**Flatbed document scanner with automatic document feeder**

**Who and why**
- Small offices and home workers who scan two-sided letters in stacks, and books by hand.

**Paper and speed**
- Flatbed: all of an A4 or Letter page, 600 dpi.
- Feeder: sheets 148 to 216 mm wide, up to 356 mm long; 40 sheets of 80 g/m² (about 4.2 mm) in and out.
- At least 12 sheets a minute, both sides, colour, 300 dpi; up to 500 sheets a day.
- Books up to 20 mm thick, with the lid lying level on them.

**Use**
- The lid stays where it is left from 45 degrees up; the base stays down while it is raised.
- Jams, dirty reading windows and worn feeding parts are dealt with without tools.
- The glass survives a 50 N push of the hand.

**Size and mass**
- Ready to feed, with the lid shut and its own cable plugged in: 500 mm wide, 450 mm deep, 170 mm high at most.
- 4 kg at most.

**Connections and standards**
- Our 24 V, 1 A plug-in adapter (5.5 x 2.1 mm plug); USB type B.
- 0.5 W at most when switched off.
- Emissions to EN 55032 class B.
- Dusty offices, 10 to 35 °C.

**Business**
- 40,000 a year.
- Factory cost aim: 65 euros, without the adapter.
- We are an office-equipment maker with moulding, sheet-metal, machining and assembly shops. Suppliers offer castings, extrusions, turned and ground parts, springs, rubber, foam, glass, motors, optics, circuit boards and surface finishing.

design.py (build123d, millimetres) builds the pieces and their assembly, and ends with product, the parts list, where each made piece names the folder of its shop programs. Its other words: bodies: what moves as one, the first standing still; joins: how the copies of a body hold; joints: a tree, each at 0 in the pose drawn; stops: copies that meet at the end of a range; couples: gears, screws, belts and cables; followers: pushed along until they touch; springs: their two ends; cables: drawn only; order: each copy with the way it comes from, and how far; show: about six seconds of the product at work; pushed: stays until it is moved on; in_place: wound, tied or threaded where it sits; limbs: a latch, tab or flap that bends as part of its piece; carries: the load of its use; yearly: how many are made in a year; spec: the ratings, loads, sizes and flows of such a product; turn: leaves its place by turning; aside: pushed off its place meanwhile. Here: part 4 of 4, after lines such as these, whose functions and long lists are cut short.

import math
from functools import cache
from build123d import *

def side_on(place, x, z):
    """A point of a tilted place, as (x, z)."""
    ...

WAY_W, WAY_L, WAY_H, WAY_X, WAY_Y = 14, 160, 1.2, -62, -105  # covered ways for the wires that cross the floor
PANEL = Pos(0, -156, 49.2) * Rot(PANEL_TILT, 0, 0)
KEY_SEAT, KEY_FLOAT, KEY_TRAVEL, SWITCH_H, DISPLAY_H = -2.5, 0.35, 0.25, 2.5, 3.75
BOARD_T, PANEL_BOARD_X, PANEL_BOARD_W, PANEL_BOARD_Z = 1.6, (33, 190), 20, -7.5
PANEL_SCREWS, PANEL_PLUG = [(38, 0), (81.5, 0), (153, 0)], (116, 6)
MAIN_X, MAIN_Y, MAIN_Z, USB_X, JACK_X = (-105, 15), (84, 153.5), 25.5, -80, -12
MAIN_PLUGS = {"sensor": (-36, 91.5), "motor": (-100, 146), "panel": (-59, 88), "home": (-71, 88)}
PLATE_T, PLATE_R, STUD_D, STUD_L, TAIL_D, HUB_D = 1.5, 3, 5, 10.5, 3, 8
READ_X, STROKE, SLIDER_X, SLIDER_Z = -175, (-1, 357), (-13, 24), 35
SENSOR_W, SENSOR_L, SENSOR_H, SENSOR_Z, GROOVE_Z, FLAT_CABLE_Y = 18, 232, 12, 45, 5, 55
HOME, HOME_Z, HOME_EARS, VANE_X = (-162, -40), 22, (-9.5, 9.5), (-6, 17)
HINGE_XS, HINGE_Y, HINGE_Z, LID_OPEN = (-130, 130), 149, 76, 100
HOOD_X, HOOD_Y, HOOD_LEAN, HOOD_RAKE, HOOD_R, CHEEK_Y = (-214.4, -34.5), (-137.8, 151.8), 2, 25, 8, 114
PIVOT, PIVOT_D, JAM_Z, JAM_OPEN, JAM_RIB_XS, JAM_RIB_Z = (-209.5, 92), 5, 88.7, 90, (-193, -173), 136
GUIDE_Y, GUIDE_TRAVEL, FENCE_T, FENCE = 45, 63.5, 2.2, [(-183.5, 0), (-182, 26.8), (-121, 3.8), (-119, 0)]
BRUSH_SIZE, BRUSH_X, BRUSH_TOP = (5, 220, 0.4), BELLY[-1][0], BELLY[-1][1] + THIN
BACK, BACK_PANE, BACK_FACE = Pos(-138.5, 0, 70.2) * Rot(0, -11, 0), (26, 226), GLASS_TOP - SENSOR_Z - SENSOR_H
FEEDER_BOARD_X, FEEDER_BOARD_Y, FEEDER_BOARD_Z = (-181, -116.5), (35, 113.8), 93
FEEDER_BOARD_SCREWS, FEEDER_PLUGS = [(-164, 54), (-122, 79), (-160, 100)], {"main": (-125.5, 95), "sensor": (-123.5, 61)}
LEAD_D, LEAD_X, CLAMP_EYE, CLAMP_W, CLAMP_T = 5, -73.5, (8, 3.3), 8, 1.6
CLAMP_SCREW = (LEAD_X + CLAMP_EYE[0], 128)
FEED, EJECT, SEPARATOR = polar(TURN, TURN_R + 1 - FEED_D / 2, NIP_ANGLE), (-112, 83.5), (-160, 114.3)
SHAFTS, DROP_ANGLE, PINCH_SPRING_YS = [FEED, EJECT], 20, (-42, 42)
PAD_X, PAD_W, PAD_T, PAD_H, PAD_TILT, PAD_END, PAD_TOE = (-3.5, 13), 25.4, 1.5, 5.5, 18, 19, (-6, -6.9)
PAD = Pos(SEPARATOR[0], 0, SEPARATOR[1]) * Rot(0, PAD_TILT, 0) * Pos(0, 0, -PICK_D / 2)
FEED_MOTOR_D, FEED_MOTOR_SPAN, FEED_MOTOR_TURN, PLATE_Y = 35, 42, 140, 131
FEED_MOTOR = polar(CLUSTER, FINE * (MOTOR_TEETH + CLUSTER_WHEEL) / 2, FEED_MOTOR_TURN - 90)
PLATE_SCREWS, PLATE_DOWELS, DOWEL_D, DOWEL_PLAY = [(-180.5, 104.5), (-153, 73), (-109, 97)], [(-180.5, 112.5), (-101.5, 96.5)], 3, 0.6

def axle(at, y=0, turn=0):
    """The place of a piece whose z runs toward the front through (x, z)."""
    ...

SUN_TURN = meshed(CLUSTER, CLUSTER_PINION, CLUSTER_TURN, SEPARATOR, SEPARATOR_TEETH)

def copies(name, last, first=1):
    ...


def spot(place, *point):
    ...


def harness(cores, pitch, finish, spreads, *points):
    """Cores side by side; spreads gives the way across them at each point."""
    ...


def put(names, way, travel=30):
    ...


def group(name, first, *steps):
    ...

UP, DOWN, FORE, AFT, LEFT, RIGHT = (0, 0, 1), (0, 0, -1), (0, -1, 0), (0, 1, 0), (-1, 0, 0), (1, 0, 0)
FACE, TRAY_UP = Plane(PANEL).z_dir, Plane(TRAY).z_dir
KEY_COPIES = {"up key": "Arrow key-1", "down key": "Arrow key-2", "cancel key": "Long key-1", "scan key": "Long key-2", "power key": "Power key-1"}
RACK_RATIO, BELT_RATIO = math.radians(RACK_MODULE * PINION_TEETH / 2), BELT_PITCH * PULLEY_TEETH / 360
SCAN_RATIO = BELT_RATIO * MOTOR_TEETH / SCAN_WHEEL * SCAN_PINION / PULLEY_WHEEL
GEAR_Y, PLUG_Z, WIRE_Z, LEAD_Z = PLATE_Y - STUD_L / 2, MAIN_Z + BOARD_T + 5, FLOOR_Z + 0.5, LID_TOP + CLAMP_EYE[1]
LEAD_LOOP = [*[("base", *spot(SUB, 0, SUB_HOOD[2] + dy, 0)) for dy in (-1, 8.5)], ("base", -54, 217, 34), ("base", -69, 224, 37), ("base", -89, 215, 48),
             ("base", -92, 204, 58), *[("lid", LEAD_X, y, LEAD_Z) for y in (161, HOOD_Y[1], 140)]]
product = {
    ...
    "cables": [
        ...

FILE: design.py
        # The wires of panel and home sensor cross the carriage's track under their covers; the slack for closing the base lies behind the panel
        *harness(10, 1, "grey plastic", [RIGHT] * 7 + [AFT] * 4 + [RIGHT] * 4, ("base", MAIN_PLUGS["panel"][0], MAIN_Y[0] + 2, PLUG_Z - 4),
                 ("base", WAY_X + 2, 80, 22), *[("base", WAY_X + 1.7, y, WIRE_Z) for y in (75, 65, 0, -75, -87)],
                 *[("base", x, WAY_Y, WIRE_Z) for x in (-48, -35, 100, 111)], ("base", 124, -122, 20), ("base", 120, -136, 30),
                 ("base", *spot(PANEL, PANEL_PLUG[0], 15, PANEL_BOARD_Z - 1)), ("base", *spot(PANEL, PANEL_PLUG[0], 8.5, PANEL_BOARD_Z + 1.5))),

        *harness(3, 1, "grey plastic", [RIGHT] * 7 + [AFT] * 4, ("base", MAIN_PLUGS["home"][0], MAIN_Y[0] + 2, PLUG_Z - 4), ("base", WAY_X - 6, 80, 22),
                 *[("base", WAY_X - 5.2, y, WIRE_Z) for y in (75, 65, 0, -75, -86)], ("base", -80, -92, WIRE_Z), ("base", -135, -60, WIRE_Z),
                 ("base", HOME[0] + 10, HOME[1] - 2, WIRE_Z + 2), ("base", HOME[0] + 3, HOME[1], HOME_Z + 1)),
        # The feeder's cable plugs in outside, loops over the USB lead and is clamped in the lid; its cores, the video's in a screen of its own, are drawn as one
        *harness(1, LEAD_D, "black plastic", [RIGHT] * 15, *LEAD_LOOP, *[("lid", LEAD_X, y, LEAD_Z) for y in (CLAMP_SCREW[1], CHEEK_Y)], ("lid", -82, 101, 92),
                 *[("lid", x, FEEDER_PLUGS["main"][1], FEEDER_BOARD_Z + 2.6) for x in (-100, -112, FEEDER_BOARD_X[1] - 1)]),
        # Four of its cores leave the sheath under the rear cover and plug into the motor
        *harness(4, 1, "grey plastic", [UP] * 9 + [AFT] * 3, *LEAD_LOOP, ("lid", -80, 139.5, 102), ("lid", -112, 140, 126),
                 ("lid", *spot(axle(FEED_MOTOR, PLATE_Y + PLATE_T, FEED_MOTOR_TURN), 0, -FEED_MOTOR_D / 2 - 4.5, -7.5))),
        # A fifth grounds the gear plate and the motor; the brush is grounded at a screw of the feeder board. Their eyelets are left off
        *harness(1, 1, "green plastic", [UP] * 11, *LEAD_LOOP, ("lid", -84, 139.5, 97), ("lid", PLATE_SCREWS[2][0] + 3, PLATE_Y + PLATE_T + 0.5, PLATE_SCREWS[2][1])),
        *harness(1, 1, "green plastic", [AFT] * 4, *[("lid", x, FEEDER_BOARD_SCREWS[1][1], z) for x, z in
                 ((BRUSH_X + 0.8, BRUSH_TOP - 1), (BRUSH_X + 1, 85), (-109, 89.5), (FEEDER_BOARD_SCREWS[1][0] + 3, FEEDER_BOARD_Z - BOARD_T - 0.5))]),
        *harness(12, 1, "white plastic", [AFT] * 5, *[("lid", x, FEEDER_PLUGS["sensor"][1], z) for x, z in
                 ((FEEDER_BOARD_X[1] - 2, FEEDER_BOARD_Z + 1), (-111.5, 92), (-116, 89), (-134, 89), side_on(BACK, 0, BACK_FACE + SENSOR_H))]),
    ],
    "order": [
        {"put": ["Tub-1"]}, put(copies("Foot pad", 4), DOWN), group("main board", "Main board-1", put("Feeder socket-1", UP)), put("@main board", UP, 50),
        put("Shield-1", UP, 50), put(copies("Shield screw", 4), UP, 50),
        put("Home sensor-1", UP, 50), put(copies("Home screw", 2), UP, 50), put(copies("Cable cover", 2), UP, 50),
        group("tensioner", "Tensioner-1", put("Idler pulley-1", UP), put("Stud-3", UP), put("Belt spring-1", LEFT)),
        put("@tensioner", UP, 50), group("rod", "Guide rod-1", put("Slider-1", LEFT, 60)), put("@rod", UP, 50),
        group("scan drive", "Motor bracket-1", put(copies("Clinch nut", 2), DOWN), put("Scan gear-1", DOWN), put("Drive pulley-1", DOWN),
              put(copies("Stud", 2), DOWN), put(["Scan motor-1", "Scan motor pinion-1"], UP), put(copies("Motor screw", 2), UP)),
        {**put("@scan drive", UP, 50), "aside": {"Slider-1": [60, 0, 0]}},
        {"put": ["Belt-1"], "in_place": "threaded"},  # it is looped over the drive pulley before the bracket is set down
        put(copies("Bracket screw", 2), UP, 50), put(copies("Tensioner screw", 2), UP, 50), put(copies("Lift spring", 2), UP),
        group("head", "Sensor holder-1", put("Image sensor-1", UP), put(copies("Shoe", 2), UP)), put("@head", UP),
        group("top", "Top frame-1", put("Fascia-1", FACE), put(["Light ring-1", "Digit window-1"], -FACE, 60), put(list(KEY_COPIES.values()), -FACE, 60),
              group("panel board", "Panel board-1", put("Digit display-1", FACE), put(copies("Switch", 5) + copies("Switch button", 5), FACE)),
              put("@panel board", -FACE, 60), put(copies("Panel screw", 3), -FACE, 60),
              group("platen", "Platen glass-1", put("White strip-1", UP)), put("@platen", DOWN, 60),
              group("pane", "Feeder glass-1", put("Dust seal-1", RIGHT)), put("@pane", DOWN, 60)),
        put("@top", UP, 60), put(copies("Base screw", 4), DOWN, 70),
        group("lid", "Lid-1", group("flap", "Backing flap-1", put("White strip-2", UP), put(copies("Flap cushion", 2), DOWN)), put("@flap", UP, 60),
              *[group(f"pinch {k}", f"Pinch axle-{k}", put(f"Pinch roller-{2 * k - 1}", FORE), put(f"Pinch roller-{2 * k}", AFT)) for k in (1, 2)],
              {"put": ["@pinch 1"], "path": [[8, 0, 0], [0, 0, 60]]}, put(copies("Eject spring", 2), UP, 60), put("@pinch 2", UP, 60),
              group("feeder", "Path frame-1", put("Back glass-1", -Plane(BACK).z_dir), put("Image sensor-2", Plane(BACK).z_dir, 70),
                    group("reading guide", "Reading guide-1", put(copies("Lift spring", 4, 3), UP)), put("@reading guide", DOWN),
                    put(copies("Washer", 2), UP, 60), put(copies("Guide screw", 2), UP, 60),
                    *[group(f"roller {k}", f"Roller shaft-{k}", put(f"Feed tyre-{2 * k - 1}", FORE, 120), put(f"Feed tyre-{2 * k}", AFT, 120)) for k in (1, 2)],
                    put("@roller 1", Vector(UP).rotate(Axis.Y, -DROP_ANGLE), 70), put("@roller 2", RIGHT, 70),
                    put(copies("Bush", 2), FORE), put(copies("Bush", 4, 3), AFT), put(copies("Roller gear", 2), AFT), put(copies("E-clip", 4), LEFT, 10),
                    group("deck", "Deck-1", group("feeder board", "Feeder board-1", put(copies("Lever sensor", 3) + copies("Sensor lever", 3), UP)),
                          put("@feeder board", DOWN), put(copies("Board screw", 3), DOWN), put("Pad spring-1", Plane(PAD).z_dir),
                          group("pad", "Pad holder-1", put("Separation pad-1", Plane(PAD).z_dir)),
                          {"put": ["@pad"], "turn": {"at": spot(PAD, PAD_TOE[0], 0, PAD_TOE[1]), "axis": list(FORE), "angle": 18}, "path": [[6, 0, 0], [0, 0, 30]]}),
                    put("@deck", UP, 60), put(copies("Deck screw", 2), FORE), put(copies("Deck screw", 4, 3), AFT), put("Antistatic brush-1", RIGHT),
                    group("feed drive", "Gear plate-1", put(copies("Clinch nut", 4, 3), FORE), put("Cluster gear-1", FORE), put(copies("Idler gear", 2), FORE),
                          put(copies("Stud", 6, 4), FORE), put(["Feed motor-1", "Feed motor pinion-1"], AFT), put(copies("Motor screw", 4, 3), AFT)),
                    put("@feed drive", AFT), put(copies("Plate screw", 3), AFT)),
              put("@feeder", UP, 70), put(copies("Frame screw", 4), UP, 60), put(copies("Feed spring", 2), UP, 60),
              # The feeder board's two sockets face the open right end, where they are plugged before the tray goes on
              put("Cable clamp-1", UP, 60), put("Clamp screw-1", UP, 60),
              group("tray", "Input tray-1", put("Extension-1", -TRAY_UP),
                    group("tray cover", "Tray cover-1", put("Friction pad-1", TRAY_UP)), put("@tray cover", -TRAY_UP), put(copies("Tray screw", 4), -TRAY_UP),
                    put(["Front guide-1", "Rear guide-1"], TRAY_UP),
                    *[put(names, -TRAY_UP) for names in (copies("Rack", 2), "Guide pinion-1", "Friction washer-1", "Washer-3", "Pinion screw-1")]),
              put("@tray", TRAY_UP, 60),
              group("pickup unit", "Pickup arm-1", put("Pickup idler-1", DOWN), put("Arm pin-1", FORE, 55),
                    group("pickup roller", "Pickup hub-1", put("Pick tyre-2", AFT)), put("@pickup roller", RIGHT), put("Arm pin-2", FORE, 55),
                    put(copies("E-clip", 9, 8), UP),
                    group("separation roller", "Separation hub-1", put("Pick tyre-1", AFT), put("Clutch collar-1", AFT)),
                    put("@separation roller", LEFT), put("Separation shaft-1", AFT, 150),
                    *[put(name, AFT, 110) for name in ("Thrust washer-2", "Arm spring-1", "Thrust washer-1")],
                    put(copies("Cross pin", 2), -Plane(axle(SEPARATOR, 0, SUN_TURN)).x_dir), put(copies("E-clip", 6, 5), LEFT, 10),
                    put("Bush-5", FORE), put("Bush-6", AFT), put("Separation gear-1", AFT), put("E-clip-7", LEFT, 10)),
              group("jam cover", "Jam cover-1", put("@pickup unit", DOWN, 60)),
              {"put": ["@jam cover"], "turn": {"at": [PIVOT[0], 0, PIVOT[1]], "axis": list(FORE), "angle": JAM_OPEN}, "from": list(LEFT), "travel": 50},
              put(["Front cover-1", "Rear cover-1"], UP, 70), put(copies("Cover screw", 4), DOWN, 70),
              *[step for k in (1, 2) for step in (group(f"hinge {k}", f"Hinge leaf-{k}", put(f"Hinge post-{k}", AFT),
                                                        put([f"Torque insert-{k}", f"Hinge pin-{k}"], RIGHT, 70)), put(f"@hinge {k}", DOWN))],
              put(copies("Hinge screw", 6), DOWN, 60), put("Pressure foam-1", DOWN, 40), put("Pressure sheet-1", DOWN, 40)),
        put("@lid", UP, 50), put("Feeder plug-1", AFT),
    ],
    "show": [
        {"move": {"power key": KEY_TRAVEL}, "seconds": 0.2},
        {"move": {"power key": 0, "guide pinion": GUIDE_TRAVEL / RACK_RATIO}, "light": True, "seconds": 0.6},
        {"move": {"feed motor": -3600}, "seconds": 0.9, "steady": True},
        {"move": {"jam cover": JAM_OPEN}, "seconds": 0.8},
        {"move": {"jam cover": 0}, "seconds": 0.6},
        {"move": {"lid": LID_OPEN, "scan key": KEY_TRAVEL}, "seconds": 1.2},
        {"move": {"scan key": 0, "scan motor": STROKE[1] / SCAN_RATIO}, "seconds": 2, "steady": True},
    ],
    "carries": [{"on": ["Platen glass-1"], "newtons": 50}],
    "spec": {"volts": 24, "watts": 18, "size": [440, 360, None], "grams": 3600,  # the 24 V come from a plug-in adapter
             "work": [{"drive": "scan motor", "by": "motor", "out": "carriage", "travel": 340, "newtons": 2, "rated": 8},
                      {"drive": "feed motor", "by": "motor", "out": "feed roller", "travel": 69, "newtons": 62, "rated": 20}]},  # with sine-wave currents
}
